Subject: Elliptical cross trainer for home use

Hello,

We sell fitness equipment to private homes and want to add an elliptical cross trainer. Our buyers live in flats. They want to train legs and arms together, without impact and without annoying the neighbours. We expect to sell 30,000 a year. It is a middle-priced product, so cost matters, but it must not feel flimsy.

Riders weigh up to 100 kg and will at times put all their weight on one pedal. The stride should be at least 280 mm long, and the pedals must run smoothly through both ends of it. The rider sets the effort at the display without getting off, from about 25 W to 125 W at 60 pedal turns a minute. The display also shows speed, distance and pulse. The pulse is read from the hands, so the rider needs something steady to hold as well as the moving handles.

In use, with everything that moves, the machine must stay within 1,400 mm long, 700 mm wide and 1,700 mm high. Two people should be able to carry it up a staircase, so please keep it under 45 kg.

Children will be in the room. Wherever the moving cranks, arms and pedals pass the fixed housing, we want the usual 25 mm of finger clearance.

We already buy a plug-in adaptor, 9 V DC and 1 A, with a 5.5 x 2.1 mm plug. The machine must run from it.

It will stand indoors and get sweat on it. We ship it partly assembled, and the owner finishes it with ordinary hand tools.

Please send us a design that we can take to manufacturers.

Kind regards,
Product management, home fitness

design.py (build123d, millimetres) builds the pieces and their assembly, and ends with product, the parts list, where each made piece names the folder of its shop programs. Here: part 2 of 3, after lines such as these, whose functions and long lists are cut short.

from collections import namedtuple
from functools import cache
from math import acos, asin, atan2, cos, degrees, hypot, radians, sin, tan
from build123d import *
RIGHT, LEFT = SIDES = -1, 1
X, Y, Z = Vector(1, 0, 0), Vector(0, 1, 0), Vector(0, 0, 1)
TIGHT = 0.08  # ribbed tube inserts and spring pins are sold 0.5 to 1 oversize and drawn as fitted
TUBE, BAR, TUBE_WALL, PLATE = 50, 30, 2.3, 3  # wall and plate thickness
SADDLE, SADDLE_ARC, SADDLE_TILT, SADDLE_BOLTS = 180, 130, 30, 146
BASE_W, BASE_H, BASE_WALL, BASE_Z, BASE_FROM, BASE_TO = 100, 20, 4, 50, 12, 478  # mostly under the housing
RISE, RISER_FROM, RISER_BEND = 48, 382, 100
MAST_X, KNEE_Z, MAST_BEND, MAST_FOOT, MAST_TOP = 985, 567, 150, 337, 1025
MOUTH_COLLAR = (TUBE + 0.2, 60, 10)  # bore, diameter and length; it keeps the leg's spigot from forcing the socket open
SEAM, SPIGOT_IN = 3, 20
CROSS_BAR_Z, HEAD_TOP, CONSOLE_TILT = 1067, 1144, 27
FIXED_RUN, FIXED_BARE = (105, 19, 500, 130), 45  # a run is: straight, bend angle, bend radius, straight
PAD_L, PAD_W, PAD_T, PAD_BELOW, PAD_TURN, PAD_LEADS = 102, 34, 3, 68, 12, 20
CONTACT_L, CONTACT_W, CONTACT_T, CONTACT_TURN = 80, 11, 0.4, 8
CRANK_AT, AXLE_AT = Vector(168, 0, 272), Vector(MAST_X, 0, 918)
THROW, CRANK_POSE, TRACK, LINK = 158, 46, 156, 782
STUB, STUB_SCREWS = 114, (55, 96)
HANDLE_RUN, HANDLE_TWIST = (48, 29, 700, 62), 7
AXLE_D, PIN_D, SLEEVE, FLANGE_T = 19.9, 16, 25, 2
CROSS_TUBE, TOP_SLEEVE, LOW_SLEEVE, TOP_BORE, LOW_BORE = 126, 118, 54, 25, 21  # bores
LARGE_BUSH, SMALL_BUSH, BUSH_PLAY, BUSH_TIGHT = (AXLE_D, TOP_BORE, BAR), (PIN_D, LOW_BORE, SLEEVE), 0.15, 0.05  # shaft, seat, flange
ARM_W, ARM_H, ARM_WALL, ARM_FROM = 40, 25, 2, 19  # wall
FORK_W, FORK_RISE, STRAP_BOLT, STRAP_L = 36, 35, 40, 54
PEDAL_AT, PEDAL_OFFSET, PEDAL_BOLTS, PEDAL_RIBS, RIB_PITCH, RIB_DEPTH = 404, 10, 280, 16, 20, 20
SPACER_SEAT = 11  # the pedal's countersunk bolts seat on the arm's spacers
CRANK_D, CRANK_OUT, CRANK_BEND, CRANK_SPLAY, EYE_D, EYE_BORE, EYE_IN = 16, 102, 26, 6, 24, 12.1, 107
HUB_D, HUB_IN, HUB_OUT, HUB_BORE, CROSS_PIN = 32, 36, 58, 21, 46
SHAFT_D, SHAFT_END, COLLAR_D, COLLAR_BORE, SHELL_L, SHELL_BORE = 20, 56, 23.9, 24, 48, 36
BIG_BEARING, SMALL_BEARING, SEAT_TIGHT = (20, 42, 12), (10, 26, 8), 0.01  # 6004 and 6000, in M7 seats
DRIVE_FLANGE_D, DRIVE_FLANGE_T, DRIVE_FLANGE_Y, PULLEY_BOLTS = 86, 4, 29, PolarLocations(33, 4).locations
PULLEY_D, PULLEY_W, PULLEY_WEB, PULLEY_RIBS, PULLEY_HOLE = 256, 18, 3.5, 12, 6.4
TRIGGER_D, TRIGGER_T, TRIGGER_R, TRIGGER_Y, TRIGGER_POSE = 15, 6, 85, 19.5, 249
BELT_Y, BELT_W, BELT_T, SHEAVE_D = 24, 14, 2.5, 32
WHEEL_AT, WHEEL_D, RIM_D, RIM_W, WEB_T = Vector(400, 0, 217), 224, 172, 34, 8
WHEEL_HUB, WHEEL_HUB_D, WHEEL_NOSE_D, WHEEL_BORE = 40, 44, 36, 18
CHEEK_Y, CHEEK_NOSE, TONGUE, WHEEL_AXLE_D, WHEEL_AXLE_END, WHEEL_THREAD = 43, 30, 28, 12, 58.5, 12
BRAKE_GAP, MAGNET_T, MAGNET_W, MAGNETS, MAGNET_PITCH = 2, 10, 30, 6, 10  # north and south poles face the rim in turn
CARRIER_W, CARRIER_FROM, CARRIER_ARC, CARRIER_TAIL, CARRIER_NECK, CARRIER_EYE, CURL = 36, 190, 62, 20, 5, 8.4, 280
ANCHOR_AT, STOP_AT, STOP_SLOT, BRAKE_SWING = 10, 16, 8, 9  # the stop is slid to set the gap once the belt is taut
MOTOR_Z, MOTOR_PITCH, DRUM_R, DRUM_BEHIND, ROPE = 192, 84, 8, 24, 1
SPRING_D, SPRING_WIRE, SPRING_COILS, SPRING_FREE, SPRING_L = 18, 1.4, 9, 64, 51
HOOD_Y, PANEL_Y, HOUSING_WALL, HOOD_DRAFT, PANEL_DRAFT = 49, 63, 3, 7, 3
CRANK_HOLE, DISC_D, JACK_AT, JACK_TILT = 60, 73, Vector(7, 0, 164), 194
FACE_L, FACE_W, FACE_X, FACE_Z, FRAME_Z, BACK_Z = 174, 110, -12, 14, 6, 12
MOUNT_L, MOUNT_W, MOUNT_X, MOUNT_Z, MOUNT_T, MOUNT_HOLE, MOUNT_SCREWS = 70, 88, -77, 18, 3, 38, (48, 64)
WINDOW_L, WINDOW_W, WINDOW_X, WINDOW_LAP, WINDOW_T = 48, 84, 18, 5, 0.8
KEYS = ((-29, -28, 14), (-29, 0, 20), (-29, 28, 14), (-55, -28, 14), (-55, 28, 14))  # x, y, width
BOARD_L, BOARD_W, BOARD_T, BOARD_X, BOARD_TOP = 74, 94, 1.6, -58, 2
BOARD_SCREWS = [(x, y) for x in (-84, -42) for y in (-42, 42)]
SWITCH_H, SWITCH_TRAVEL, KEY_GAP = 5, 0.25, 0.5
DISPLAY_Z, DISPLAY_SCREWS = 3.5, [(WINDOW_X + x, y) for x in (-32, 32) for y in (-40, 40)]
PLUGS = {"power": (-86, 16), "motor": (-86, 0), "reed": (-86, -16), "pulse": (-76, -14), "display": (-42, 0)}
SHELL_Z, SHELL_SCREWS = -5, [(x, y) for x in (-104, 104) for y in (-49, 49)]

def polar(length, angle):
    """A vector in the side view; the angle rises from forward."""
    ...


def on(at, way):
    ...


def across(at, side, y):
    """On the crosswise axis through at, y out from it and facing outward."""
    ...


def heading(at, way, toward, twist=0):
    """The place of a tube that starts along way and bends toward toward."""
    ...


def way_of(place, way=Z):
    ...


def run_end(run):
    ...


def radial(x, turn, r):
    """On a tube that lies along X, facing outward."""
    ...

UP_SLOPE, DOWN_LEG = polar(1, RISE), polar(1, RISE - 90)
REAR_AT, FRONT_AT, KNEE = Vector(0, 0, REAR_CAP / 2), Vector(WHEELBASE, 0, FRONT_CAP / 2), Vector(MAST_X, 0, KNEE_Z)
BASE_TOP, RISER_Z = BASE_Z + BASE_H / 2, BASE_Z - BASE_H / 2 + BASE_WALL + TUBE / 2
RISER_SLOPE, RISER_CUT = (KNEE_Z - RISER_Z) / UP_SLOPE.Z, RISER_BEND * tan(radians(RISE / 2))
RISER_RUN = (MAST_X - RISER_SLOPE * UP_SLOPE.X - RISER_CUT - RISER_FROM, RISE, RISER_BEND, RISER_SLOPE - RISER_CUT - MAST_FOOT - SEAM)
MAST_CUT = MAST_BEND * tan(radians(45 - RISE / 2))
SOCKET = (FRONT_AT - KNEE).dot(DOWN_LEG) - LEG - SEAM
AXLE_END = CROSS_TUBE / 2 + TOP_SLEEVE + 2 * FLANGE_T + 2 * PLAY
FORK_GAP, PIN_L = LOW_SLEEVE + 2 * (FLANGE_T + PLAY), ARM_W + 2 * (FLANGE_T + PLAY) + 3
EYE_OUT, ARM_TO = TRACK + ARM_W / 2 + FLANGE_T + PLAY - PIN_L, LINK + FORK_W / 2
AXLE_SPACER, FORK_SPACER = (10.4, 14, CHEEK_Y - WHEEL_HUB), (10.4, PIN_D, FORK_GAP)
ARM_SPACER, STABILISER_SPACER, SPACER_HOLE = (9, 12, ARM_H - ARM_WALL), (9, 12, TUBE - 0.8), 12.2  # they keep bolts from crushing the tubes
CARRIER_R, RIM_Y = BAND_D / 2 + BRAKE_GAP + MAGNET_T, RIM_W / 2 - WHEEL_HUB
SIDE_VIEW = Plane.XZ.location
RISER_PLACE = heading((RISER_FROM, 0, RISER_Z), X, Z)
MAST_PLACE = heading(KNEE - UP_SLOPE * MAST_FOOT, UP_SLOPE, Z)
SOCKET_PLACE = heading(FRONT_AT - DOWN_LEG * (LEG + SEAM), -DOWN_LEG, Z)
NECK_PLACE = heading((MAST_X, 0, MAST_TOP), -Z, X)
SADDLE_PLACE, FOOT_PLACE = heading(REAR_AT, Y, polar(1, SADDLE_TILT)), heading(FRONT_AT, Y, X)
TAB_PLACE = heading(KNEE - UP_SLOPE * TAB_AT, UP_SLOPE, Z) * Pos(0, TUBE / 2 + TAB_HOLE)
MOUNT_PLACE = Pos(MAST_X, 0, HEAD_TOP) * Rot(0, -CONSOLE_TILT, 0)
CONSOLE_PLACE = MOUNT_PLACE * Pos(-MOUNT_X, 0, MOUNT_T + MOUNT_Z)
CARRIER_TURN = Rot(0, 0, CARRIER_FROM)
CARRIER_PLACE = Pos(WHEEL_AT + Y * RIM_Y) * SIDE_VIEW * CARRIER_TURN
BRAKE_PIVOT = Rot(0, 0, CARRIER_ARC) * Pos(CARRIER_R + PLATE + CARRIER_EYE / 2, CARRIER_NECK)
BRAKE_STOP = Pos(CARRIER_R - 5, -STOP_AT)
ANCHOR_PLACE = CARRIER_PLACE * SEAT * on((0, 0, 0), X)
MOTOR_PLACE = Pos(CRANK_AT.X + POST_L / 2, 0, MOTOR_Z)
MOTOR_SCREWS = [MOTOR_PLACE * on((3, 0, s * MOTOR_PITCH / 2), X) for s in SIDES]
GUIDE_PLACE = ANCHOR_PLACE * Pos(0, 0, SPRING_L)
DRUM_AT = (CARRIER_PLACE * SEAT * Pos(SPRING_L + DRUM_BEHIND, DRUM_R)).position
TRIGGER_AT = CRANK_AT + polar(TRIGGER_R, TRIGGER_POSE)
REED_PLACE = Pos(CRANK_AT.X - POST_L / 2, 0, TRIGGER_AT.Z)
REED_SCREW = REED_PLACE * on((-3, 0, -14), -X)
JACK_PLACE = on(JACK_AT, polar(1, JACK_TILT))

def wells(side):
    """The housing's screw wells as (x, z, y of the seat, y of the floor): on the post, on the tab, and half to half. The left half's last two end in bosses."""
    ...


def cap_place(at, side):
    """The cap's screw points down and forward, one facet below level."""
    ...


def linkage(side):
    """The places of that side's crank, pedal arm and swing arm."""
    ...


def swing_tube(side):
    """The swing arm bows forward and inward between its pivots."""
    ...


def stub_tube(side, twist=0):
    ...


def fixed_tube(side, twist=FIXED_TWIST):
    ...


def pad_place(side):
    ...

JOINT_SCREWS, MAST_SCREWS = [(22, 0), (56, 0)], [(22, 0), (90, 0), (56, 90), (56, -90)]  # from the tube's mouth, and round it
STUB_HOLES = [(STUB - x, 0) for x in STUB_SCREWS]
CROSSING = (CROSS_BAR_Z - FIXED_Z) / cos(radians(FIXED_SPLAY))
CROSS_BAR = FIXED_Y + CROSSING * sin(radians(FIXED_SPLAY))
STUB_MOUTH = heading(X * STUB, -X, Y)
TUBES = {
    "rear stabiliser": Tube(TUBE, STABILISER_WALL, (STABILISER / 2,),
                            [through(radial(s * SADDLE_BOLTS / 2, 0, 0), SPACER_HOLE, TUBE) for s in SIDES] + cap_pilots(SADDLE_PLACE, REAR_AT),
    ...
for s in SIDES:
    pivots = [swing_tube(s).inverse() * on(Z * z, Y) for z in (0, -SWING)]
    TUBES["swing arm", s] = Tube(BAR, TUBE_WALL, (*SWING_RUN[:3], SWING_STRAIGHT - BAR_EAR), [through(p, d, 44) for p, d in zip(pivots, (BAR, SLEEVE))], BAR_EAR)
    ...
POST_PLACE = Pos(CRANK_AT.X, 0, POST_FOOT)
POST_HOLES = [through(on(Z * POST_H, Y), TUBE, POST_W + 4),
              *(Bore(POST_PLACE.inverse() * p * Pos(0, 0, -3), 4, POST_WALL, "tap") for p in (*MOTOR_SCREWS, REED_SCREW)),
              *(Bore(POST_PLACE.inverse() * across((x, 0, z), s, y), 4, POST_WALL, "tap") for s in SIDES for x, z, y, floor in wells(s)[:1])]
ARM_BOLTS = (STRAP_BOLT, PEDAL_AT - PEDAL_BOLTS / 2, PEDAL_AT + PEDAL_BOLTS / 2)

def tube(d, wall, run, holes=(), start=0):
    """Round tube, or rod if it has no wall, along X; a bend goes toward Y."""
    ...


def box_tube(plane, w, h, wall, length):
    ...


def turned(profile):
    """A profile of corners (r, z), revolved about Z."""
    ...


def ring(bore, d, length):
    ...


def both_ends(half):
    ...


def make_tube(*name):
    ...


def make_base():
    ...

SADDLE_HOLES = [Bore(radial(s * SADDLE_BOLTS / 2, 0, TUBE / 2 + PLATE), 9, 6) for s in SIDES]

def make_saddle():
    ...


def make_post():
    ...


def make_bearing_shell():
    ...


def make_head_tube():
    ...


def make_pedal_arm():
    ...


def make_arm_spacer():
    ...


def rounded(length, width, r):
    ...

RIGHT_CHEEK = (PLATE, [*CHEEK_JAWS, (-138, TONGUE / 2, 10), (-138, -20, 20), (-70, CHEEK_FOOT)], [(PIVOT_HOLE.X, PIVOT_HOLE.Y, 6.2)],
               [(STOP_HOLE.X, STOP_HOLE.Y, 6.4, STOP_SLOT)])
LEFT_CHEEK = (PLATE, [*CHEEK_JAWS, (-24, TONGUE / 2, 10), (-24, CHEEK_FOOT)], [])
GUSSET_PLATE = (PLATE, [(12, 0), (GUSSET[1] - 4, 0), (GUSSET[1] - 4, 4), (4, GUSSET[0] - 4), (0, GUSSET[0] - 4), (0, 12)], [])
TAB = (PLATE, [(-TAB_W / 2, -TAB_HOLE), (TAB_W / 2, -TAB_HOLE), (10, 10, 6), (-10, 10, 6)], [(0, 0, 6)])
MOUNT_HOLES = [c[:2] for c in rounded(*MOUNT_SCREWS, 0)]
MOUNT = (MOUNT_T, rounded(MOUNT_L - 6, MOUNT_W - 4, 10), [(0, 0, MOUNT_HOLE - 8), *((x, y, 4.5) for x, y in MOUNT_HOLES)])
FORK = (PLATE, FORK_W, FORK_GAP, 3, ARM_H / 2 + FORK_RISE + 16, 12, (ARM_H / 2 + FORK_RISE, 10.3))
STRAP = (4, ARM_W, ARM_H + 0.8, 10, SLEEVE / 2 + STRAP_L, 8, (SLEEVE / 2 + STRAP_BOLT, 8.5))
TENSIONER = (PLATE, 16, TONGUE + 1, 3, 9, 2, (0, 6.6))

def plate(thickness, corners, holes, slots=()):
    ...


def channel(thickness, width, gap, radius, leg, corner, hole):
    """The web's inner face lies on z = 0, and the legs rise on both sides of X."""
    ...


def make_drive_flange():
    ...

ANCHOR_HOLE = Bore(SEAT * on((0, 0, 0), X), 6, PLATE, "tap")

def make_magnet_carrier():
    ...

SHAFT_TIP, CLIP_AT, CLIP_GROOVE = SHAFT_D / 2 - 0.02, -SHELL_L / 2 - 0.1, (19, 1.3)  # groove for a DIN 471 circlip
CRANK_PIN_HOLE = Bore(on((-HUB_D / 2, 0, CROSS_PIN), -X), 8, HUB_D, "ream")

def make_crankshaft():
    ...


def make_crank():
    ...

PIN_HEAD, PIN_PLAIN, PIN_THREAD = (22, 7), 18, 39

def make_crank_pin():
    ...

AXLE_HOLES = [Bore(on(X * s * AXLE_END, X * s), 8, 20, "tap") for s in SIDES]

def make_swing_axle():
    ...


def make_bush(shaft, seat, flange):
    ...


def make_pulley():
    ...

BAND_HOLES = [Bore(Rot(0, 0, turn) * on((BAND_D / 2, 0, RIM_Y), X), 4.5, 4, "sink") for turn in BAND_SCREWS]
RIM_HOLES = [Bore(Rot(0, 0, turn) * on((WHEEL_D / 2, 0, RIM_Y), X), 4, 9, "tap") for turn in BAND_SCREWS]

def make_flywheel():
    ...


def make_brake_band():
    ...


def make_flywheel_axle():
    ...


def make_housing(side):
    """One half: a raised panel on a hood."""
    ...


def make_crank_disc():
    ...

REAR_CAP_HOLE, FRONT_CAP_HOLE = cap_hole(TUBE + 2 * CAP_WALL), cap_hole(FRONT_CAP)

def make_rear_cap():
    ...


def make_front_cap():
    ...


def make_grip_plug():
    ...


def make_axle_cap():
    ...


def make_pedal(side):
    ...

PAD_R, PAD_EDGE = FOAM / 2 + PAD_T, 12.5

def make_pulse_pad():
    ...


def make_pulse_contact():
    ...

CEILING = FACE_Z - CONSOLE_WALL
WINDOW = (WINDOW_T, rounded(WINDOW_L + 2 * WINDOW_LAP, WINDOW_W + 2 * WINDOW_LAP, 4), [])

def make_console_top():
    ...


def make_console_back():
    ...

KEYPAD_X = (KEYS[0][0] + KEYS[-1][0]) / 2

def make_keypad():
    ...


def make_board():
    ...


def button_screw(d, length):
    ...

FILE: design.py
def socket_screw(d, length):
    r = {6: 5, 8: 6.5}[d]
    return socketed([(0, -length), (d / 2, -length), (d / 2, 0), (r, 0), (r, d, 0.7), (0, d)], 0.78 * d, d)


def sunk_screw(d, length):
    return socketed([(0, -length), (d / 2, -length), (d / 2, -0.62 * d), (1.12 * d, 0), (0, 0)], 0.62 * d, 0.62 * d)


def socketed(profile, key, high):
    with BuildPart() as part:
        add(turned(profile))
        with BuildSketch(Plane.XY.offset(profile[-1][1])):
            RegularPolygon(key / 2, 6, major_radius=False)
        extrude(amount=-0.6 * high, mode=Mode.SUBTRACT)
    return part.part


def tapping_screw(d, length):
    with BuildPart() as part:
        add(turned([(0, -length), (0.1 * d, -length), (d / 2, 0.8 * d - length), (d / 2, 0), (0.95 * d, 0), (0.95 * d, 0.83 * d, 0.4 * d), (0, 0.83 * d)]))
        with Locations((0, 0, 0.83 * d)), PolarLocations(0, 2, 0, 180):
            Box(d, 0.2 * d, d, mode=Mode.SUBTRACT)
    return part.part


def nut(d, flats, high, collar=0, dome=False):
    r = 0.47 * flats
    with BuildPart() as part:
        with BuildSketch():
            RegularPolygon(flats / 2, 6, major_radius=False)
        extrude(amount=high)
        if collar:
            add(turned([(0, high), (r, high), (r, high + collar, r - 0.3 if dome else 1), (0, high + collar)]))
        add(ring(0, d, 1.2 * d if dome else high + collar), mode=Mode.SUBTRACT)
    return part.part


def belt():
    # its ribs, which lie in the flywheel's grooves, are left off
    span = WHEEL_AT - CRANK_AT
    leave = degrees(acos((PULLEY_D - SHEAVE_D) / 2 / span.length))
    with BuildPart() as part:
        with BuildSketch(Plane.XY.rotated((0, 0, degrees(atan2(span.Z, span.X))))):
            for t, mode in ((BELT_T, Mode.ADD), (0, Mode.SUBTRACT)):
                with BuildLine():
                    big = CenterArc((0, 0), PULLEY_D / 2 + t, leave, 360 - 2 * leave)
                    small = CenterArc((span.length, 0), SHEAVE_D / 2 + t, -leave, 2 * leave)
                    Line(big @ 1, small @ 0)
                    Line(small @ 1, big @ 0)
                make_face(mode=mode)
        extrude(amount=BELT_W / 2, both=True)
    return part.part


def circlip():
    with BuildPart() as part:
        with BuildSketch():
            with Locations((-0.6, 0)):
                Circle(11.6)
            with Locations((11, -3), (11, 3)):
                Circle(2.3)
                Circle(0.9, mode=Mode.SUBTRACT)
            Circle(CLIP_GROOVE[0] / 2, mode=Mode.SUBTRACT)
            Rectangle(15, 2, align=(Align.MIN, Align.CENTER), mode=Mode.SUBTRACT)
        extrude(amount=1.2)
    return part.part


def eye_bolt():
    with BuildPart() as part:
        add(ring(10.5, 20, 3))
        with Locations((0, 0, 3)):
            add(tube(6, 0, (45,), start=9.6))
    return part.part


def brake_magnet():
    with BuildPart() as part:
        with BuildSketch(Plane.XZ):
            with Locations((CARRIER_R - MAGNET_T / 2, 0)):
                Rectangle(MAGNET_T, MAGNET_W)
        revolve(axis=Axis.Z, revolution_arc=MAGNET_PITCH - 0.5)
    return part.part


def gear_motor():
    with BuildPart() as part:
        Box(3, 22, 98, align=(Align.MIN, Align.CENTER, Align.CENTER))
        with Locations((12, -3, 0)):
            Box(24, 28, 68)
        with Locations(MOTOR_PLACE.inverse() * GUIDE_PLACE):  # cable guide and spring seat
            add(turned([(1.5, -6), (7, -6), (7, 0), (11, 0), (11, 4), (1.5, 4)]))
        with Locations(MOTOR_PLACE.inverse() * Pos(GUIDE_PLACE.position) * Pos(-9, 9, -3)):
            Box(12, 6, 10)
        with Locations(MOTOR_PLACE.inverse() * on(DRUM_AT, Y)):
            add(ring(0, 6.1, 15), mode=Mode.SUBTRACT)
        with Locations(*[MOTOR_PLACE.inverse() * p for p in MOTOR_SCREWS]):
            Hole(2.4)
    return part.part


def cable_drum():
    r = DRUM_R - ROPE / 2
    return turned([(0, -4), (r + 3, -4), (r + 3, -2), (r, -2), (r, 2), (r + 3, 2), (r + 3, 4.8), (3, 4.8), (3, 14), (0, 14)])


def reed_switch():
    with BuildPart() as part:
        with Locations((-6, 2, 0)):
            Box(12, 28, 10)
        with Locations((-1.5, 0, -12)):
            Box(3, 18, 18)
        with Locations(REED_PLACE.inverse() * REED_SCREW):
            Hole(2.4)
    return part.part


def display():
    with BuildPart() as part:
        with Locations((0, 0, -1.6)):
            add(plate(1.6, rounded(72, 92, 2), [(x - WINDOW_X, y, 3.2) for x, y in DISPLAY_SCREWS]))
        Box(WINDOW_L + 4, WINDOW_W + 4, CEILING - DISPLAY_Z - 0.4, align=(Align.CENTER, Align.CENTER, Align.MIN))
    return part.part


def tube_insert(d, hole=0):
    r = (d + TIGHT) / 2 - TUBE_WALL
    return turned([(hole / 2, 2), (d / 2, 2, 1.5), (d / 2, 0), (r, 0), (r, -12), (r - 1.5, -12), (r - 1.5, 0), (hole / 2, 0)])


def arm_plug():
    with BuildPart() as part:
        add(plate(2, rounded(ARM_H, ARM_W, 3), []))
        add(box_tube(Plane.XY, ARM_H - 2 * ARM_WALL + TIGHT, ARM_W - 2 * ARM_WALL + TIGHT, 1.5, -12))
    return part.part


if __name__ == "__main__":
    crank, link, swing = ({s: linkage(s)[k] for s in SIDES} for k in range(3))
    pivot = {s: link[s] * Pos(LINK, 0, FORK_RISE) for s in SIDES}
    stub = {s: swing[s] * stub_tube(s) for s in SIDES}
    handle = {s: swing[s] * stub_tube(s, HANDLE_TWIST) * Pos(STUB + SEAM, 0) for s in SIDES}
    pad = {s: fixed_tube(s) * pad_place(s) for s in SIDES}
    crosswise, origin = Rot(0, 0, 90), (0, 0, 0)
    shaft, wheel = crank[LEFT], across(WHEEL_AT, LEFT, 0)
    pulley = Plane(CRANK_AT, TRIGGER_AT - CRANK_AT, Y).location
    pulley_bolts = [pulley * p * on(Z * (DRIVE_FLANGE_Y - PULLEY_WEB), -Z) for p in PULLEY_BOLTS]
    brake_at, stop_at = ((Pos(WHEEL_AT) * SIDE_VIEW * CARRIER_TURN * p).position for p in (BRAKE_PIVOT, BRAKE_STOP))
    small_sleeves = [pair for s in SIDES for pair in ((pivot[s], LOW_SLEEVE), (link[s], ARM_W))]
    sleeve_y = (CROSS_TUBE / 2 + AXLE_END) / 2
    tube_screws = [mouth * radial(x, turn, d / 2) for mouth, screws, d in (
        (SOCKET_PLACE, JOINT_SCREWS, TUBE), (MAST_PLACE, MAST_SCREWS, TUBE), (NECK_PLACE, JOINT_SCREWS, TUBE),
        *((stub[s] * STUB_MOUTH, STUB_HOLES, BAR) for s in SIDES)) for x, turn in screws]
    pedal_seats = [link[s] * Pos(x, 0, ARM_H / 2) for s in SIDES for x in ARM_BOLTS[1:]]
    foot_seats = [SADDLE_PLACE * p for p in (*(radial(s * SADDLE_BOLTS / 2, 180, TUBE / 2) for s in SIDES), *(hole.place for hole in SADDLE_HOLES))]
    cap_screws = [cap_place(at, s) * hole.place for at, hole in ((REAR_AT, REAR_CAP_HOLE), (FRONT_AT, FRONT_CAP_HOLE)) for s in SIDES]
    strap_z = STRAP[2] / 2 + STRAP[0]
    tensioners = [Plane(WHEEL_AT + (CHEEK_NOSE, s * (CHEEK_Y + PLATE + 3), 0), Y, -X).location for s in SIDES]

    plugs = [p * Plane(origin, Z, X).location for s in SIDES for p in (handle[s] * run_end(HANDLE_RUN), fixed_tube(s) * run_end(FIXED_RUN))]
    well = {s: [across((x, 0, z), s, y + HOUSING_WALL) for x, z, seat, y in wells(s)] for s in SIDES}
    washered = Pos(0, 0, 1.6)

    frame_screw, small_screw, washer, small_nut = button_screw(8, 16), tapping_screw(2.9, 9.5), ring(8.4, 16, 1.6), nut(6, 10, 5.2, 1.8)

    assembly = Compound(children=[
        Pos(0, 0, BASE_Z) * make_base(),  # Base-1
        SADDLE_PLACE * make_saddle(),  # Saddle-1
        RISER_PLACE * make_tube("riser"),  # Riser-1
        RISER_PLACE * on(origin, -X) * tube_insert(TUBE, 16),  # Cable bush-1
        MAST_PLACE * make_tube("mast spigot"),  # Mast spigot-1
        SOCKET_PLACE * make_tube("leg socket"),  # Leg socket-1
        SOCKET_PLACE * Pos(SOCKET - TUBE / 2, -TUBE / 2, -PLATE / 2) * Rot(0, 0, 180) * plate(*GUSSET_PLATE),  # Gusset-1
        SOCKET_PLACE * on(origin, X) * ring(*MOUTH_COLLAR),  # Socket collar-1
        TAB_PLACE * Pos(0, 0, -PLATE / 2) * plate(*TAB),  # Housing tab-1
        POST_PLACE * make_post(),  # Post-1
        across(CRANK_AT, LEFT, 0) * make_bearing_shell(),  # Bearing shell-1
        across(WHEEL_AT, RIGHT, CHEEK_Y) * plate(*RIGHT_CHEEK),  # Flywheel plate right-1
        across(WHEEL_AT, RIGHT, -CHEEK_Y - PLATE) * plate(*LEFT_CHEEK),  # Flywheel plate left-1
        SADDLE_PLACE * make_tube("rear stabiliser"),  # Rear stabiliser-1
        *[SADDLE_PLACE * radial(s * SADDLE_BOLTS / 2, 0, -TUBE / 2) * ring(*STABILISER_SPACER) for s in SIDES],  # Stabiliser spacer
        *[cap_place(REAR_AT, s) * make_rear_cap() for s in SIDES],  # Rear cap
        *[p * washered * button_screw(8, 65) for p in foot_seats[:2]],  # Stabiliser bolt
        *[p * washered * nut(8, 13, 6.4, 9.6, dome=True) for p in foot_seats[2:]],  # Dome nut
        FOOT_PLACE * make_tube("front stabiliser"),  # Front stabiliser-1
        heading(FRONT_AT, -DOWN_LEG, Z) * make_tube("leg"),  # Front leg-1
        *[p * make_tube("short spigot") for p in (SOCKET_PLACE, NECK_PLACE)],  # Short spigot
        *[cap_place(FRONT_AT, s) * make_front_cap() for s in SIDES],  # Front cap
        MAST_PLACE * make_tube("mast"),  # Mast-1
        Pos(AXLE_AT) * crosswise * make_tube("cross tube"),  # Cross tube-1
        *[p * washered * frame_screw for p in tube_screws[:8]],  # Frame screw
        *[p * washered * socket_screw(8, 16) for p in tube_screws[8:]],  # Handle screw
        *[p * washer for p in tube_screws + foot_seats],  # Washer M8

        Pos(MAST_X, 0, HEAD_TOP) * make_head_tube(),  # Head tube-1
        Pos(MAST_X, 0, CROSS_BAR_Z) * crosswise * make_tube("cross bar"),  # Cross bar-1
        MOUNT_PLACE * plate(*MOUNT),  # Console plate-1
        MOUNT_PLACE * Pos(0, 0, MOUNT_T / 2) * turned(both_ends([(6, 4), (17.5, 4), (17.5, MOUNT_T / 2), (15, MOUNT_T / 2)])),  # Grommet-1
        fixed_tube(RIGHT) * make_tube("fixed bar", RIGHT),  # Fixed bar right-1
        fixed_tube(LEFT) * make_tube("fixed bar", LEFT),  # Fixed bar left-1
        fixed_tube(RIGHT) * make_tube("fixed grip", RIGHT),  # Fixed grip right-1
        fixed_tube(LEFT) * make_tube("fixed grip", LEFT),  # Fixed grip left-1
        *[fixed_tube(s) * on(origin, -X) * tube_insert(BAR) for s in SIDES],  # Bar plug
        *[p * make_grip_plug() for p in plugs],  # Grip plug
        *[pad[s] * make_pulse_pad() for s in SIDES],  # Pulse pad
        *[pad[s] * Rot(0, 0, turn) * Rot(-CONTACT_TURN, 0, 0) * make_pulse_contact() for s in SIDES for turn in (0, 180)],  # Pulse contact
        *[pad[s] * on(Z * -BAR / 2, -Z) * tapping_screw(4.2, 32) for s in SIDES],  # Pad screw

        *[across(CRANK_AT, s, SHELL_L / 2 - BIG_BEARING[2]) * ring(27.6, *BIG_BEARING[1:]) for s in SIDES],  # Crank bearing outer
        *[across(CRANK_AT, s, SHELL_L / 2 - BIG_BEARING[2]) * ring(BIG_BEARING[0], 27, BIG_BEARING[2]) for s in SIDES],  # Crank bearing inner
        shaft * make_crankshaft(),  # Crankshaft-1
        shaft * Pos(0, 0, CLIP_AT - 1.25) * circlip(),  # Circlip-1
        pulley * Pos(0, 0, DRIVE_FLANGE_Y) * make_drive_flange(),  # Drive flange-1
        pulley * make_pulley(),  # Pulley-1
        pulley * Pos(TRIGGER_R, 0, TRIGGER_Y) * ring(0, TRIGGER_D, TRIGGER_T),  # Trigger magnet-1
        *[p * washered * button_screw(6, 20) for p in pulley_bolts],  # Pulley screw
        *[p * ring(6.4, 12, 1.6) for p in (*pulley_bolts, across(stop_at, LEFT, -CHEEK_Y))],  # Washer M6
        *[crank[s] * make_crank() for s in SIDES],  # Crank
        *[crank[s] * CRANK_PIN_HOLE.place * Pos(0, 0, -HUB_D) * ring(5, 8 + TIGHT, HUB_D) for s in SIDES],  # Cross pin
        *[crank[s] * Pos(THROW, 0, EYE_OUT) * make_crank_pin() for s in SIDES],  # Crank pin
        *[crank[s] * Pos(THROW, 0, EYE_OUT) * ring(17, 30, 3) for s in SIDES],  # Washer M16
        *[crank[s] * on((THROW, 0, EYE_IN), -Z) * nut(12, 18, 10.8, 3.6) for s in SIDES],  # Lock nut M12
        across(CRANK_AT, RIGHT, -BELT_Y) * belt(),  # Belt-1
        wheel * make_flywheel(),  # Flywheel-1
        wheel * make_brake_band(),  # Brake band-1
        *[wheel * hole.place * sunk_screw(4, 10) for hole in BAND_HOLES],  # Band screw
        wheel * make_flywheel_axle(),  # Flywheel axle-1
        *[across(WHEEL_AT, s, WHEEL_HUB - SMALL_BEARING[2]) * ring(15.7, *SMALL_BEARING[1:]) for s in SIDES],  # Flywheel bearing outer
        *[across(WHEEL_AT, s, WHEEL_HUB - SMALL_BEARING[2]) * ring(SMALL_BEARING[0], 15.1, SMALL_BEARING[2]) for s in SIDES],  # Flywheel bearing inner
        *[across(WHEEL_AT, s, WHEEL_HUB) * ring(*AXLE_SPACER) for s in SIDES],  # Axle spacer
        *[across(WHEEL_AT, s, CHEEK_Y + PLATE) * eye_bolt() for s in SIDES],  # Eye bolt
        *[across(WHEEL_AT, s, CHEEK_Y + PLATE + 3) * nut(10, 16, 8.4) for s in SIDES],  # Axle nut
        *[p * channel(*TENSIONER) for p in tensioners],  # Tension bracket
        *[p * on(Z * -TENSIONER[0], -Z) * small_nut for p in tensioners],  # Lock nut M6
        *[across(at, RIGHT, CHEEK_Y + PLATE) * small_nut for at in (brake_at, stop_at)],  # Lock nut M6
        *[pulley * p * Pos(0, 0, DRIVE_FLANGE_Y + DRIVE_FLANGE_T) * small_nut for p in PULLEY_BOLTS],  # Lock nut M6

        CARRIER_PLACE * make_magnet_carrier(),  # Magnet carrier-1
        *[CARRIER_PLACE * Rot(0, 0, 1 + k * MAGNET_PITCH) * brake_magnet() for k in range(MAGNETS)],  # Brake magnet
        across(brake_at, LEFT, 40 - CHEEK_Y) * socketed([(0, -51), (3, -51), (3, -40), (4, -40), (4, 0), (6.5, 0), (6.5, 5.5), (0, 5.5)], 4, 5.5),  # Brake pivot-1
        *[across(brake_at + Y * RIM_Y, s, CARRIER_W / 2 + 0.4) * washer for s in SIDES],  # Washer M8
        across(stop_at, LEFT, -CHEEK_Y) * washered * socket_screw(6, 14),  # Brake stop-1
        ANCHOR_PLACE * turned([(1, -11), (3, -11), (3, 3), (7, 3), (7, 8), (1, 8)]),  # Cable barrel-1
        ANCHOR_PLACE * on(Z * -PLATE, -Z) * nut(6, 10, 5.2),  # Barrel nut-1
        ANCHOR_PLACE * ring(SPRING_D - 2 * SPRING_WIRE, SPRING_D, SPRING_L),  # Brake spring-1
        MOTOR_PLACE * gear_motor(),  # Gear motor-1
        on(DRUM_AT, Y) * cable_drum(),  # Cable drum-1
        REED_PLACE * reed_switch(),  # Reed switch-1
        *[p * button_screw(4, 8) for p in (*MOTOR_SCREWS, REED_SCREW, well[RIGHT][0], well[LEFT][0])],  # Post screw
        *[p * tapping_screw(4.2, 16) for p in well[RIGHT][1:] + cap_screws],  # Tapping screw
        SIDE_VIEW * make_housing(RIGHT),  # Housing right-1
        SIDE_VIEW * make_housing(LEFT),  # Housing left-1
        *[across(CRANK_AT, s, PANEL_Y) * make_crank_disc() for s in SIDES],  # Crank disc
        JACK_PLACE * turned([(0, -13), (3.25, -13), (3.25, -8), (4, -8), (4, 0), (5, 0), (5, 2), (2.8, 2), (2.8, -8), (0, -8)]),  # DC inlet-1
        JACK_PLACE * Pos(0, 0, -8) * nut(8, 13, 4),  # Inlet nut-1

        Pos(AXLE_AT) * crosswise * make_swing_axle(),  # Swing axle-1
        *[across(AXLE_AT, s, AXLE_END) * ring(8.4, 24, 2) for s in SIDES],  # Axle washer
        *[across(AXLE_AT, s, AXLE_END + 2) * socket_screw(8, 16) for s in SIDES],  # Axle screw
        *[across(AXLE_AT, s, AXLE_END + 2) * make_axle_cap() for s in SIDES],  # Axle cap
        *[Pos(AXLE_AT + Y * s * sleeve_y) * crosswise * make_tube("top sleeve") for s in SIDES],  # Top sleeve
        *[across(AXLE_AT + Y * s * sleeve_y, end, TOP_SLEEVE / 2) * make_bush(*LARGE_BUSH) for s in SIDES for end in SIDES],  # Large bush
        swing[RIGHT] * swing_tube(RIGHT) * make_tube("swing arm", RIGHT),  # Swing arm right-1
        swing[LEFT] * swing_tube(LEFT) * make_tube("swing arm", LEFT),  # Swing arm left-1
        stub[RIGHT] * make_tube("handle socket", RIGHT),  # Handle socket right-1
        stub[LEFT] * make_tube("handle socket", LEFT),  # Handle socket left-1
        *[stub[s] * STUB_MOUTH * make_tube("handle spigot") for s in SIDES],  # Handle spigot
        *[handle[s] * make_tube("handle") for s in SIDES],  # Handle
        *[handle[s] * make_tube("handle grip") for s in SIDES],  # Handle grip
        *[pivot[s] * crosswise * make_tube("low sleeve") for s in SIDES],  # Low sleeve
        *[p * across(origin, end, length / 2) * make_bush(*SMALL_BUSH) for p, length in small_sleeves for end in SIDES],  # Small bush
        *[link[s] * make_pedal_arm() for s in SIDES],  # Pedal arm
        *[link[s] * Pos(x, 0, ARM_WALL - ARM_H / 2) * make_arm_spacer() for s in SIDES for x in ARM_BOLTS],  # Arm spacer
        *[link[s] * Plane(X * ARM_TO, Z, X).location * arm_plug() for s in SIDES],  # Arm plug
        *[link[s] * Pos(LINK, 0, -ARM_H / 2) * channel(*FORK) for s in SIDES],  # Fork
        *[pivot[s] * across(origin, s, -FORK_GAP / 2) * ring(*FORK_SPACER) for s in SIDES],  # Fork spacer
        *[pivot[s] * across(origin, s, FORK_GAP / 2 + PLATE) * button_screw(10, 80) for s in SIDES],  # Fork bolt
        *[pivot[s] * across(origin, -s, FORK_GAP / 2 + PLATE) * nut(10, 16, 8.4, 3) for s in SIDES],  # Lock nut M10
        *[link[s] * crosswise * make_tube("knuckle sleeve") for s in SIDES],  # Knuckle sleeve
        *[link[s] * Plane(X * -SLEEVE / 2, Y, X).location * channel(*STRAP) for s in SIDES],  # Knuckle strap
        link[RIGHT] * Pos(PEDAL_AT, 0, ARM_H / 2) * make_pedal(RIGHT),  # Pedal right-1
        link[LEFT] * Pos(PEDAL_AT, 0, ARM_H / 2) * make_pedal(LEFT),  # Pedal left-1
        *[link[s] * Pos(STRAP_BOLT, 0, strap_z) * button_screw(8, 45) for s in SIDES],  # Arm bolt
        *[seat * Pos(0, 0, 1.12 * 8 - SPACER_SEAT / 2) * sunk_screw(8, 40) for seat in pedal_seats],  # Pedal bolt
        *[link[s] * on((STRAP_BOLT, 0, -strap_z), -Z) * nut(8, 13, 6.8, 2.4) for s in SIDES],  # Lock nut M8
        *[seat * on(Z * -ARM_H, -Z) * nut(8, 13, 6.8, 2.4) for seat in pedal_seats],  # Lock nut M8

        CONSOLE_PLACE * make_console_top(),  # Console top-1
        CONSOLE_PLACE * Rot(180, 0, 0) * make_console_back(),  # Console back-1
        CONSOLE_PLACE * Pos(WINDOW_X, 0, FACE_Z - WINDOW_T) * plate(*WINDOW),  # Window-1
        CONSOLE_PLACE * make_keypad(),  # Keypad-1
        CONSOLE_PLACE * Pos(BOARD_X, 0, BOARD_TOP - BOARD_T) * make_board(),  # Board-1
        CONSOLE_PLACE * Pos(WINDOW_X, 0, DISPLAY_Z) * display(),  # Display-1
        *[CONSOLE_PLACE * on((x, y, DISPLAY_Z - 1.6), -Z) * small_screw for x, y in DISPLAY_SCREWS],  # Display screw
        *[CONSOLE_PLACE * on((x, y, BOARD_TOP - BOARD_T), -Z) * small_screw for x, y in BOARD_SCREWS],  # Console screw

        *[CONSOLE_PLACE * on((x, y, SHELL_Z - 2), -Z) * small_screw for x, y in SHELL_SCREWS],  # Console screw
        *[MOUNT_PLACE * on((x, y, MOUNT_T), -Z) * turned([(2, 0), (2.5, 0), (2.5, -6), (2, -6)]) for x, y in MOUNT_HOLES],  # Insert
        *[MOUNT_PLACE * on((x, y, 0), -Z) * button_screw(4, 8) for x, y in MOUNT_HOLES],  # Mount screw
    ])

    def copies(name, *numbers):
        return [f"{name}-{n}" for n in numbers]

    def put(names, way=None, travel=60):
        names = [names] if isinstance(names, str) else names
        return {"put": names} if way is None else {"put": names, "from": way, "travel": travel}

    def group(name, *steps, path):
        return [{"group": name, "steps": steps}, {"put": ["@" + name], "path": path}]

    def screwed(*numbers):
        return [put(copy, way_of(tube_screws[n - 1]), 20) for n in numbers for copy in (f"Washer M8-{n}", f"Frame screw-{n}" if n <= 8 else f"Handle screw-{n - 8}")]

    def made(material, finish, *names, **more):
        return {name: {"folder": name.lower().replace(" ", "_"), "material": material, "finish": finish, **more} for name in names}

    def thread(d, pitch, start, end, male=True):
        return {"male": male, "d": d, "pitch": pitch, "from": start, "to": end}

    def tapped(holes):
        return [thread(h.d, {4: 0.7, 6: 1, 8: 1.25}[h.d], h.place.position, (h.place * Pos(0, 0, -h.depth)).position, False) for h in holes]

    def lead(d, colour, *points):
        return {"d": d, "finish": colour + " plastic", "through": [["frame", at, way] for at, way in points]}

    def to_board(plug, x=0, y=0):
        return [(p.position, up) for p in (*(MOUNT_PLACE * Pos(x, y, z) for z in (-3, MOUNT_T + 1)), CONSOLE_PLACE * Pos(*PLUGS[plug], BOARD_TOP - BOARD_T))]

    def harness(plug, y):
        """Through the bush in the riser's end and up the mast, behind the cross tube and the cross bar."""
        riser = [(Vector(x, y, RISER_Z), X) for x in (RISER_FROM - 20, RISER_FROM + RISER_RUN[0])]
        slope = [(KNEE + Y * y - UP_SLOPE * down, UP_SLOPE) for down in (RISER_SLOPE - RISER_CUT, MAST_CUT)]
        mast = [((MAST_X - back, y, z), Z) for back, z in ((0, KNEE_Z + MAST_CUT), (19, AXLE_AT.Z - 30), (19, AXLE_AT.Z + 5), (11, AXLE_AT.Z + 35),
                                                           (11, MAST_TOP + SPIGOT_IN), (19, CROSS_BAR_Z - 3), (19, CROSS_BAR_Z + 20))]
        return [*riser, *slope, *mast, *to_board(plug, 0, y)]

    def pulse_lead(s, y):
        bar, last = fixed_tube(s), fixed_tube(s) * run_end(FIXED_RUN)
        inside = [last * Pos(-PAD_BELOW - PAD_LEADS - 15, 0), last * Pos(-FIXED_RUN[3], 0), bar * Pos(FIXED_RUN[0], 0), bar * Pos(CROSSING + 15, 0)]
        return lead(1.2, "red", *(((pad[s] * Pos(-PAD_LEADS, y * f, z)).position, way_of(pad[s], -Z)) for f, z in ((1, PAD_R - 0.4), (0.5, 11))),
                    *((p.position, way_of(p, -X)) for p in inside), *(((MAST_X, s * out, CROSS_BAR_Z), Y * -s) for out in (CROSS_BAR - 12, 14)),
                    ((MAST_X, s * 2, CROSS_BAR_Z + 12), Z), *to_board("pulse", 3.5, s * 2))

    up, steel, coat, black = way_of(MOUNT_PLACE), "mild steel S235", "#232326 paint", "#1e1e20 plastic"
    named, spring_way, stabiliser_way = ((RIGHT, 1, "right"), (LEFT, 2, "left")), way_of(ANCHOR_PLACE, -Z), polar(-1, SADDLE_TILT)
    brake_lever = (ANCHOR_PLACE.position - brake_at).cross(spring_way).Y
    drum_turn = round(BRAKE_SWING * brake_lever / DRUM_R)
    key_turn = round(degrees((KEY_GAP + SWITCH_TRAVEL) / (KEYS[0][0] - KEYPAD_X)), 1)

    product = {
        "name": "elliptical cross trainer",
        "yearly": 30000,
        "pieces": {
            **made(steel, coat, "Base", "Saddle", "Riser", "Leg socket", "Gusset", "Housing tab", "Bearing shell", "Flywheel plate left", "Rear stabiliser",
                   "Front stabiliser", "Front leg", "Mast", "Cross tube", "Head tube", "Cross bar", "Console plate", "Fixed bar right", "Fixed bar left", "Top sleeve",
                   "Swing arm right", "Swing arm left", "Handle socket right", "Handle socket left", "Handle", "Low sleeve", "Pedal arm", "Fork", "Knuckle sleeve",
                   "Knuckle strap", "Stabiliser spacer", "Flywheel plate right", "Socket collar"),
            **made(steel, coat, "Post", threads=tapped(POST_HOLES[1:])),
            **made(steel, coat, "Mast spigot", threads=tapped(TUBES["mast spigot"].holes)),
            **made(steel, coat, "Short spigot", threads=tapped(TUBES["short spigot"].holes)),
            **made(steel, coat, "Handle spigot", threads=tapped(TUBES["handle spigot"].holes)),
            **made(steel, "blackened steel", "Drive flange"),
            **made(steel, "zinc steel", "Magnet carrier", threads=tapped([ANCHOR_HOLE])),
            **made(steel, "zinc steel", "Tension bracket", "Axle spacer", "Fork spacer", "Arm spacer"),
            **made("structural steel S355", "blackened steel", "Crankshaft"),
            **made("alloy steel 42CrMo4", coat, "Crank"),
            **made("bolt steel 23MnB4", "blackened steel", "Crank pin", threads=[thread(12, 1.75, Z * -PIN_PLAIN, Z * -PIN_THREAD)]),
            **made("steel C45", "blackened steel", "Swing axle", threads=tapped(AXLE_HOLES)),
            **made("steel C45", "blackened steel", "Flywheel axle",
                   threads=[thread(10, 1, Z * s * (WHEEL_AXLE_END - WHEEL_THREAD), Z * s * WHEEL_AXLE_END) for s in SIDES]),
            **made("cast iron", "dark grey paint", "Flywheel", threads=tapped(RIM_HOLES)),
            **made("aluminium 3003-H14", "aluminium", "Brake band"),
            **made("spring steel", "steel", "Brake spring"),
            **made("PA6-GF30", black, "Pulley"),
            **made("sintered steel", "blackened steel", "Large bush", "Small bush"),
            **made("PP", black, "Rear cap", "Front cap", "Grip plug", "Crank disc", "Pedal right", "Pedal left"),
            **made("rubber EPDM", "#1e1e20 rubber", "Axle cap"),
            **made("ABS", "#97989a plastic", "Housing right", "Housing left"),
            **made("ABS", black, "Console top", "Console back", "Pulse pad"),
            **made("foam", "#2b2b2e rubber", "Handle grip", "Fixed grip right", "Fixed grip left"),
            **made("stainless steel 304", "stainless steel", "Pulse contact"),
            **made("PC", "clear", "Window"),
            **made("silicone", "grey rubber", "Keypad"),
            **made("FR4", "green plastic", "Board"),
            **{name: {"bought": size, "finish": "blackened steel"} for name, size in {
                "Stabiliser bolt": "ISO7380 M8x65 thread lock", "Frame screw": "ISO7380 M8x16 thread lock", "Handle screw": "ISO4762 M8x16 thread lock",
                "Axle screw": "ISO4762 M8x16 thread lock", "Axle nut": "ISO4032 M10x1 thread lock",
                "Post screw": "ISO7380 M4x8 nylon patch", "Mount screw": "ISO7380 M4x8 nylon patch", "Arm bolt": "ISO7380 M8x45", "Pedal bolt": "ISO10642 M8x40",
                "Fork bolt": "ISO7380 M10x80", "Pulley screw": "ISO7380 M6x20", "Brake stop": "ISO4762 M6x14", "Dome nut": "DIN1587 M8", "Barrel nut": "ISO4032 M6",
                "Inlet nut": "ISO4035 M8x1", "Tapping screw": "TAPPING 4.2x16", "Pad screw": "TAPPING 4.2x32", "Console screw": "TAPPING 2.9x9.5",
                "Display screw": "TAPPING 2.9x9.5", **{f"Lock nut M{d}": f"ISO10511 M{d}" for d in (6, 8, 10, 12)},
                **{f"Washer M{d}": f"ISO7089 M{d}" for d in (6, 8, 16)}}.items()},
            **{f"{name} bearing {part}": {"bought": size} for name, size in (("Crank", "BEARING 6004"), ("Flywheel", "BEARING 6000")) for part in ("outer", "inner")},
            "Band screw": {"bought": "ISO10642 M4x10 A2 thread lock", "finish": "stainless steel"},
            "Insert": {"bought": "INSERT M4x6"},
            "Trigger magnet": {"bought": "MAGNET 15x6"},
            "DC inlet": {"bought": "JACK 5.5x2.1"},  # for a 9 V plug-in adaptor
            "Cross pin": {"bought": "spring pin ISO 8752 8 x 32", "material": "spring steel", "finish": "blackened steel"},
            "Circlip": {"bought": "circlip DIN 471 20 x 1.2", "material": "spring steel", "finish": "blackened steel"},
            "Axle washer": {"bought": "large washer ISO 7093 M8", "material": "steel", "finish": "zinc steel"},
            "Eye bolt": {"bought": "chain adjuster eye bolt M6 x 35", "material": "steel", "finish": "zinc steel",
                         "threads": [thread(6, 1, (14, 0, 3), (45, 0, 3))]},
            "Brake pivot": {"bought": "shoulder screw ISO 7379 8 x 40", "material": "steel", "finish": "blackened steel",
                            "threads": [thread(6, 1, Z * -40, Z * -51)]},
            "Cable barrel": {"bought": "cable adjuster barrel M6", "material": "brass", "finish": "brass", "threads": [thread(6, 1, Z * 3, Z * -11)]},
            "Brake magnet": {"bought": "ferrite arc magnet 30 x 20 x 10", "material": "ferrite", "finish": "dark grey plastic", "grams": 30},
            "Belt": {"bought": "ribbed belt 6 PJ 991", "material": "rubber", "finish": "black rubber", "grams": 55},
            **{name: {"bought": "worm gear motor 9 V 2 W with cable drum, potentiometer and suppression capacitors",
                      "material": "plastic", "finish": finish, "grams": grams}
               for name, finish, grams in (("Gear motor", black, 120), ("Cable drum", "white plastic", 5))},
            "Reed switch": {"bought": "reed switch 50 V 0.1 A in a screw-on case", "material": "plastic", "finish": black, "grams": 6},
            "Display": {"bought": "segment LCD module 5 V 0.1 W with backlight", "material": "glass", "finish": "#8d928c plastic", "grams": 40},
            "Bar plug": {"bought": "ribbed round tube insert 30", "material": "LDPE", "finish": black, "grams": 3},
            "Cable bush": {"bought": "ribbed round tube insert 50 with cable hole", "material": "LDPE", "finish": black, "grams": 6},
            "Grommet": {"bought": "cable grommet 12 x 30 x 3", "material": "rubber", "finish": "black rubber", "grams": 7},
            "Arm plug": {"bought": "ribbed rectangular tube insert 40 x 25", "material": "LDPE", "finish": black, "grams": 4},
        },
        "bodies": {
            "frame": [],
            "crank": ["Crankshaft-1", "Circlip-1", "Drive flange-1", "Pulley-1", "Trigger magnet-1",
                      *copies("Pulley screw", 1, 2, 3, 4), *copies("Washer M6", 1, 2, 3, 4), *copies("Lock nut M6", 5, 6, 7, 8),
                      *(f"{name}-{i}" for name in ("Crank bearing inner", "Crank", "Cross pin", "Crank pin", "Washer M16", "Lock nut M12") for i in (1, 2))],
            "flywheel": ["Flywheel-1", "Brake band-1", *copies("Band screw", 1, 2, 3, 4), *copies("Flywheel bearing outer", 1, 2)],
            "brake": ["Magnet carrier-1", "Cable barrel-1", "Barrel nut-1", *copies("Brake magnet", *range(1, MAGNETS + 1))],
            "drum": ["Cable drum-1"],
            **{f"{hand} swing arm": [f"Swing arm {hand}-1", f"Handle socket {hand}-1", f"Grip plug-{2 * i - 1}", *copies("Large bush", 2 * i - 1, 2 * i),
                                     *(f"{name}-{i}" for name in ("Top sleeve", "Low sleeve", "Handle spigot", "Handle", "Handle grip")),
                                     *copies("Small bush", 4 * i - 3, 4 * i - 2), *copies("Handle screw", 2 * i - 1, 2 * i),
                                     *copies("Washer M8", 7 + 2 * i, 8 + 2 * i)] for s, i, hand in named},
            **{f"{hand} pedal arm": [f"Pedal {hand}-1", *copies("Small bush", 4 * i - 1, 4 * i), *copies("Pedal bolt", 2 * i - 1, 2 * i),
                                     *copies("Arm spacer", 3 * i - 2, 3 * i - 1, 3 * i), *copies("Lock nut M8", i, 2 * i + 1, 2 * i + 2),
                                     *(f"{name}-{i}" for name in ("Pedal arm", "Arm plug", "Fork", "Fork spacer", "Fork bolt", "Lock nut M10",
                                                                  "Knuckle sleeve", "Knuckle strap", "Arm bolt"))] for s, i, hand in named},
        },
        "joins": [
            *([a + "-1", b + "-1", "weld"] for a, others in {  # MIG welds
                "Base": ("Saddle", "Riser", "Post", "Flywheel plate right", "Flywheel plate left"), "Riser": ("Mast spigot", "Leg socket", "Gusset", "Housing tab"),
                "Gusset": ("Leg socket",), "Leg socket": ("Socket collar",),
                "Post": ("Bearing shell",), "Front leg": ("Front stabiliser", "Short spigot"), "Mast": ("Cross tube",),
                "Head tube": ("Cross bar", "Console plate"), "Cross bar": ("Fixed bar right", "Fixed bar left"),
                "Crankshaft": ("Drive flange",)}.items() for b in others),
            ["Short spigot-2", "Head tube-1", "weld"],
            ["Circlip-1", "Crankshaft-1", "snap"],
            ["Grommet-1", "Console plate-1", "snap"],
            ["Cable bush-1", "Riser-1", "press"],
            ["Trigger magnet-1", "Pulley-1", "glue"],
            ["Window-1", "Console top-1", "glue"],
            *([f"Brake magnet-{k + 1}", "Magnet carrier-1", "glue"] for k in range(MAGNETS)),
            *([f"Insert-{k}", "Console back-1", "press"] for k in (1, 2, 3, 4)),  # knurled, and melted in
            *(join for s, i, hand in named for join in (
                [f"Swing arm {hand}-1", f"Top sleeve-{i}", "weld"], [f"Swing arm {hand}-1", f"Low sleeve-{i}", "weld"],
                [f"Handle socket {hand}-1", f"Top sleeve-{i}", "weld"], [f"Handle spigot-{i}", f"Handle-{i}", "weld"],
                [f"Fork-{i}", f"Pedal arm-{i}", "weld"], [f"Knuckle sleeve-{i}", f"Knuckle strap-{i}", "weld"],
                [f"Stabiliser spacer-{i}", "Rear stabiliser-1", "weld"],
                [f"Grip plug-{2 * i - 1}", f"Handle-{i}", "snap"], [f"Grip plug-{2 * i}", f"Fixed bar {hand}-1", "snap"],
                [f"Handle grip-{i}", f"Handle-{i}", "press"], [f"Fixed grip {hand}-1", f"Fixed bar {hand}-1", "press"],
                [f"Bar plug-{i}", f"Fixed bar {hand}-1", "press"], [f"Arm plug-{i}", f"Pedal arm-{i}", "press"], [f"Axle cap-{i}", f"Axle screw-{i}", "press"],
                [f"Crank bearing outer-{i}", "Bearing shell-1", "press"], [f"Crank bearing inner-{i}", "Crankshaft-1", "press"],
                [f"Flywheel bearing outer-{i}", "Flywheel-1", "press"],
                [f"Cross pin-{i}", f"Crank-{i}", "press"], [f"Cross pin-{i}", "Crankshaft-1", "press"], [f"Crank disc-{i}", f"Housing {hand}-1", "snap"],
                *(join for k in (0, 1) for join in (
                    [f"Large bush-{2 * i - k}", f"Top sleeve-{i}", "press"], [f"Small bush-{4 * i - 2 - k}", f"Low sleeve-{i}", "press"],
                    [f"Small bush-{4 * i - k}", f"Knuckle sleeve-{i}", "press"], [f"Pulse contact-{2 * i - k}", f"Pulse pad-{i}", "glue"])))),
        ],
        "joints": [
            {"name": "crank", "type": "hinge", "on": "frame", "moves": "crank", "at": CRANK_AT, "axis": Y, "holds_by": "hand"},  # feet and hands turn it
            {"name": "flywheel", "type": "hinge", "on": "frame", "moves": "flywheel", "at": WHEEL_AT, "axis": Y},
            {"name": "drum", "type": "hinge", "on": "frame", "moves": "drum", "at": DRUM_AT, "axis": -Y, "range": [0, drum_turn],
             "holds_by": ["Cable drum-1", "Gear motor-1"]},  # the worm holds it; the console ends its travel by the potentiometer
            {"name": "brake", "type": "hinge", "on": "frame", "moves": "brake", "at": brake_at + Y * RIM_Y, "axis": -Y, "range": [0, BRAKE_SWING]},
            *({"name": f"{hand} knuckle", "type": "hinge", "on": "crank", "moves": f"{hand} pedal arm", "at": link[s].position, "axis": Y} for s, i, hand in named),
            *({"name": f"{hand} swing", "type": "hinge", "on": "frame", "moves": f"{hand} swing arm", "at": swing[s].position, "axis": Y} for s, i, hand in named),
        ],
        "loops": [{"between": [f"{hand} pedal arm", f"{hand} swing arm"], "at": pivot[s].position, "axis": Y} for s, i, hand in named],
        "couples": [{"follows": "flywheel", "drive": "crank", "between": ["Flywheel-1", "Pulley-1"], "belt": "Belt-1"},
                    {"follows": "brake", "drive": "drum", "ratio": BRAKE_SWING / drum_turn, "cable": True}],
        "stops": [{"joint": "brake", "at": 0, "between": ["Magnet carrier-1", "Brake stop-1"]}],
        "limbs": [{"name": f"key {k}", "of": "Keypad-1", "box": [(x - 7, y - width / 2 - 1, BOARD_TOP + 1), (x + 7, y + width / 2 + 1, FACE_Z + 2)],
                   "at": (CONSOLE_PLACE * Pos(KEYPAD_X, y, CEILING)).position, "axis": Y if x > KEYPAD_X else -Y, "range": [0, key_turn]}
                  for k, (x, y, width) in enumerate(KEYS, 1)],
        "springs": [{"copy": "Brake spring-1", "from": ["frame", GUIDE_PLACE.position], "to": ["brake", ANCHOR_PLACE.position]}],
        "cables": [
            # the pull cable winds onto the drum, and its nipple bears on the barrel's end
            {"d": ROPE, "finish": "steel", "through": [["drum", (GUIDE_PLACE * Pos(0, 0, DRUM_BEHIND)).position, spring_way],
                                                       ["frame", GUIDE_PLACE.position, spring_way], ["brake", ANCHOR_PLACE.position, spring_way]]},
            # the leads' plugs, at the board and at the mast's joints, are left out
            lead(3, "black", ((JACK_PLACE * Pos(0, 0, -13)).position, way_of(JACK_PLACE, -Z)),
                 ((110, 20, RISER_Z), X), ((230, 20, RISER_Z), X), *harness("power", 4)),  # two cores drawn as one
            lead(3, "grey", ((REED_PLACE * Pos(-6, -12, 0)).position, -Y), ((130, -24, 140), -Z),
                 ((160, -20, RISER_Z), X), ((230, -20, RISER_Z), X), *harness("reed", -4)),  # two cores drawn as one
            lead(4, "blue", ((MOTOR_PLACE * Pos(18, 0, -34)).position, -Z),
                 ((260, 0, RISER_Z), X), *harness("motor", 0)),  # five cores, for motor and potentiometer, drawn as one
            *(pulse_lead(s, y) for s in SIDES for y in (-4.5, 4.5)),
            lead(1.5, "green", ((JACK_PLACE * Pos(0, 2, -13)).position, way_of(JACK_PLACE, -Z)),
                 ((REED_SCREW * Pos(0, 0, 0.3)).position - Z * 3.5, Z)),  # from the inlet's sleeve to the frame; the ring tag under the screw is left out
            lead(3, "white", (to_board("display")[-1][0], -up), ((CONSOLE_PLACE * Pos(-22, 0, -6)).position, way_of(MOUNT_PLACE, X)),
                 ((CONSOLE_PLACE * Pos(-8, 0, DISPLAY_Z - 1.6)).position, up)),  # six cores drawn as one
        ],
        "order": [  # each weldment is bored and coated before anything is fitted to it
            put("Base-1"), put("Saddle-1", stabiliser_way), put("Riser-1", Z), put("Mast spigot-1", UP_SLOPE), put("Leg socket-1", DOWN_LEG), put("Gusset-1", -Z, 100),
            put("Socket collar-1", DOWN_LEG),
            put("Housing tab-1", -DOWN_LEG), put("Post-1", Z), put("Bearing shell-1", Z), put("Flywheel plate right-1", Z), put("Flywheel plate left-1", Z),
            {"put": ["Cable bush-1"], "path": [X * -12.5, Z * 50]},
            put(["Crank bearing outer-2", "Crank bearing inner-2"], Y),  # a tube anvil through the empty right seat backs its inner ring as the shaft is pressed in
            *group("shaft", put("Crankshaft-1"), put("Drive flange-1", Y), put("Pulley-1", -Y, 100), put("Trigger magnet-1", -Y),
                   put(copies("Washer M6", 1, 2, 3, 4), -Y), put(copies("Pulley screw", 1, 2, 3, 4), -Y), put(copies("Lock nut M6", 5, 6, 7, 8), Y), path=[Y * 130]),
            put(["Crank bearing outer-1", "Crank bearing inner-1"], -Y),  # pressed by both rings at once, with the shell clamped and the shaft's left end on the anvil
            put("Circlip-1", -Y), put("Reed switch-1", -Y), put("Post screw-3", -X),
            put(["Gear motor-1", "Cable drum-1"], -Y, 80), put(copies("Post screw", 1, 2), X),
            put("Brake spring-1", spring_way), put("Washer M8-17", Y),
            *group("brake", put("Magnet carrier-1"), put("Cable barrel-1", -spring_way), put("Barrel nut-1", spring_way, 20),
                   *(put(f"Brake magnet-{k + 1}", polar(-1, CARRIER_FROM + (k + 0.6) * MAGNET_PITCH), 30) for k in range(MAGNETS)), path=[spring_way * 9, Z * 250]),
            put("Washer M8-18", Y), put("Brake pivot-1", Y, 110), put("Lock nut M6-3", -Y),
            put("Washer M6-5", X, 30), put("Brake stop-1", Y, 45), put("Lock nut M6-4", -Y),
            *group("flywheel", put("Flywheel-1"), put("Brake band-1", -Y),  # the band springs open at its seam to go on
                   *(put(f"Band screw-{k}", way_of(wheel * hole.place), 20) for k, hole in enumerate(BAND_HOLES, 1)), put("Flywheel axle-1", Y, 110),
                   *(put([f"Flywheel bearing outer-{i}", f"Flywheel bearing inner-{i}"], Y * s) for s, i, hand in named),
                   *(put(f"Axle spacer-{i}", Y * s) for s, i, hand in named), path=[X * 40, Z * 350]),
            {"put": ["Belt-1"], "in_place": "wound"},  # the endless belt is hung round the hub before the flywheel goes in
            *(step for s, i, hand in named for step in (
                put(f"Eye bolt-{i}", Y * s), put(f"Tension bracket-{i}", X), put(f"Lock nut M6-{i}", X), put(f"Axle nut-{i}", Y * s),
                put(f"Crank-{i}", Y * s), put(f"Cross pin-{i}", way_of(crank[RIGHT], X), 40))),
            {"put": ["Housing left-1"], "along": "Crank-2"}, put("Post screw-5", Y, 80),  # each half is tilted, and its hole led over the crank
            *group("inlet", put("DC inlet-1"), put("Inlet nut-1", way_of(JACK_PLACE, -Z)), path=[Y * -150]),
            {"put": ["Housing right-1"], "along": "Crank-1"}, put(["Post screw-4", *copies("Tapping screw", 1, 2)], -Y, 80),

            *({"put": [f"Crank disc-{i}"], "path": [way_of(crank[s], polar(THROW, CRANK_SPLAY + 2.5))],  # edgewise down the crank, then tipped into its hole
               "turn": {"at": (crank[s] * Pos(DISC_D / 2 + 1, 0, PANEL_Y)).position, "axis": way_of(crank[s], Y), "angle": 90 - CRANK_SPLAY}}
              for s, i, hand in named),
            *group("rear foot", put("Rear stabiliser-1"), put(copies("Stabiliser spacer", 1, 2), -stabiliser_way), path=[stabiliser_way * 60]),
            put(copies("Washer M8", 13, 14), stabiliser_way), put(copies("Stabiliser bolt", 1, 2), stabiliser_way, 70),
            put(copies("Washer M8", 15, 16), -stabiliser_way, 20), put(copies("Dome nut", 1, 2), -stabiliser_way, 20),
            *group("front foot", put("Front leg-1"), put("Front stabiliser-1", DOWN_LEG), put("Short spigot-1", -DOWN_LEG), path=[DOWN_LEG * 100]), *screwed(1, 2),
            *(put([f"Rear cap-{i}", f"Front cap-{i}"], Y * s) for s, i, hand in named),
            *(put(f"Tapping screw-{k}", way_of(p), 20) for k, p in enumerate(cap_screws, 3)),

            *group("mast", put("Mast-1"), put("Cross tube-1", Y, 100), path=[UP_SLOPE * 130]), *screwed(3, 4, 5, 6),
            *group("head", put("Head tube-1"), put("Short spigot-2", -Z), put("Cross bar-1", Y, 130), put("Console plate-1", up),
                   *(put(f"Fixed bar {hand}-1", Y * s) for s, i, hand in named), put("Grommet-1", up, 20),
                   *(step for s, i, hand in named for step in (
                       {"put": [f"Fixed grip {hand}-1"], "along": f"Fixed bar {hand}-1"}, put(f"Pulse pad-{i}", way_of(pad[s]), 30),
                       put(copies("Pulse contact", 2 * i - 1, 2 * i), way_of(pad[s]), 20), put(f"Pad screw-{i}", way_of(pad[s], -Z), 40),
                       put(f"Grip plug-{2 * i}", way_of(plugs[2 * i - 1])), put(f"Bar plug-{i}", way_of(fixed_tube(s), -X)))), path=[Z * 100]), *screwed(7, 8),
            put("Swing axle-1", Y, 300),
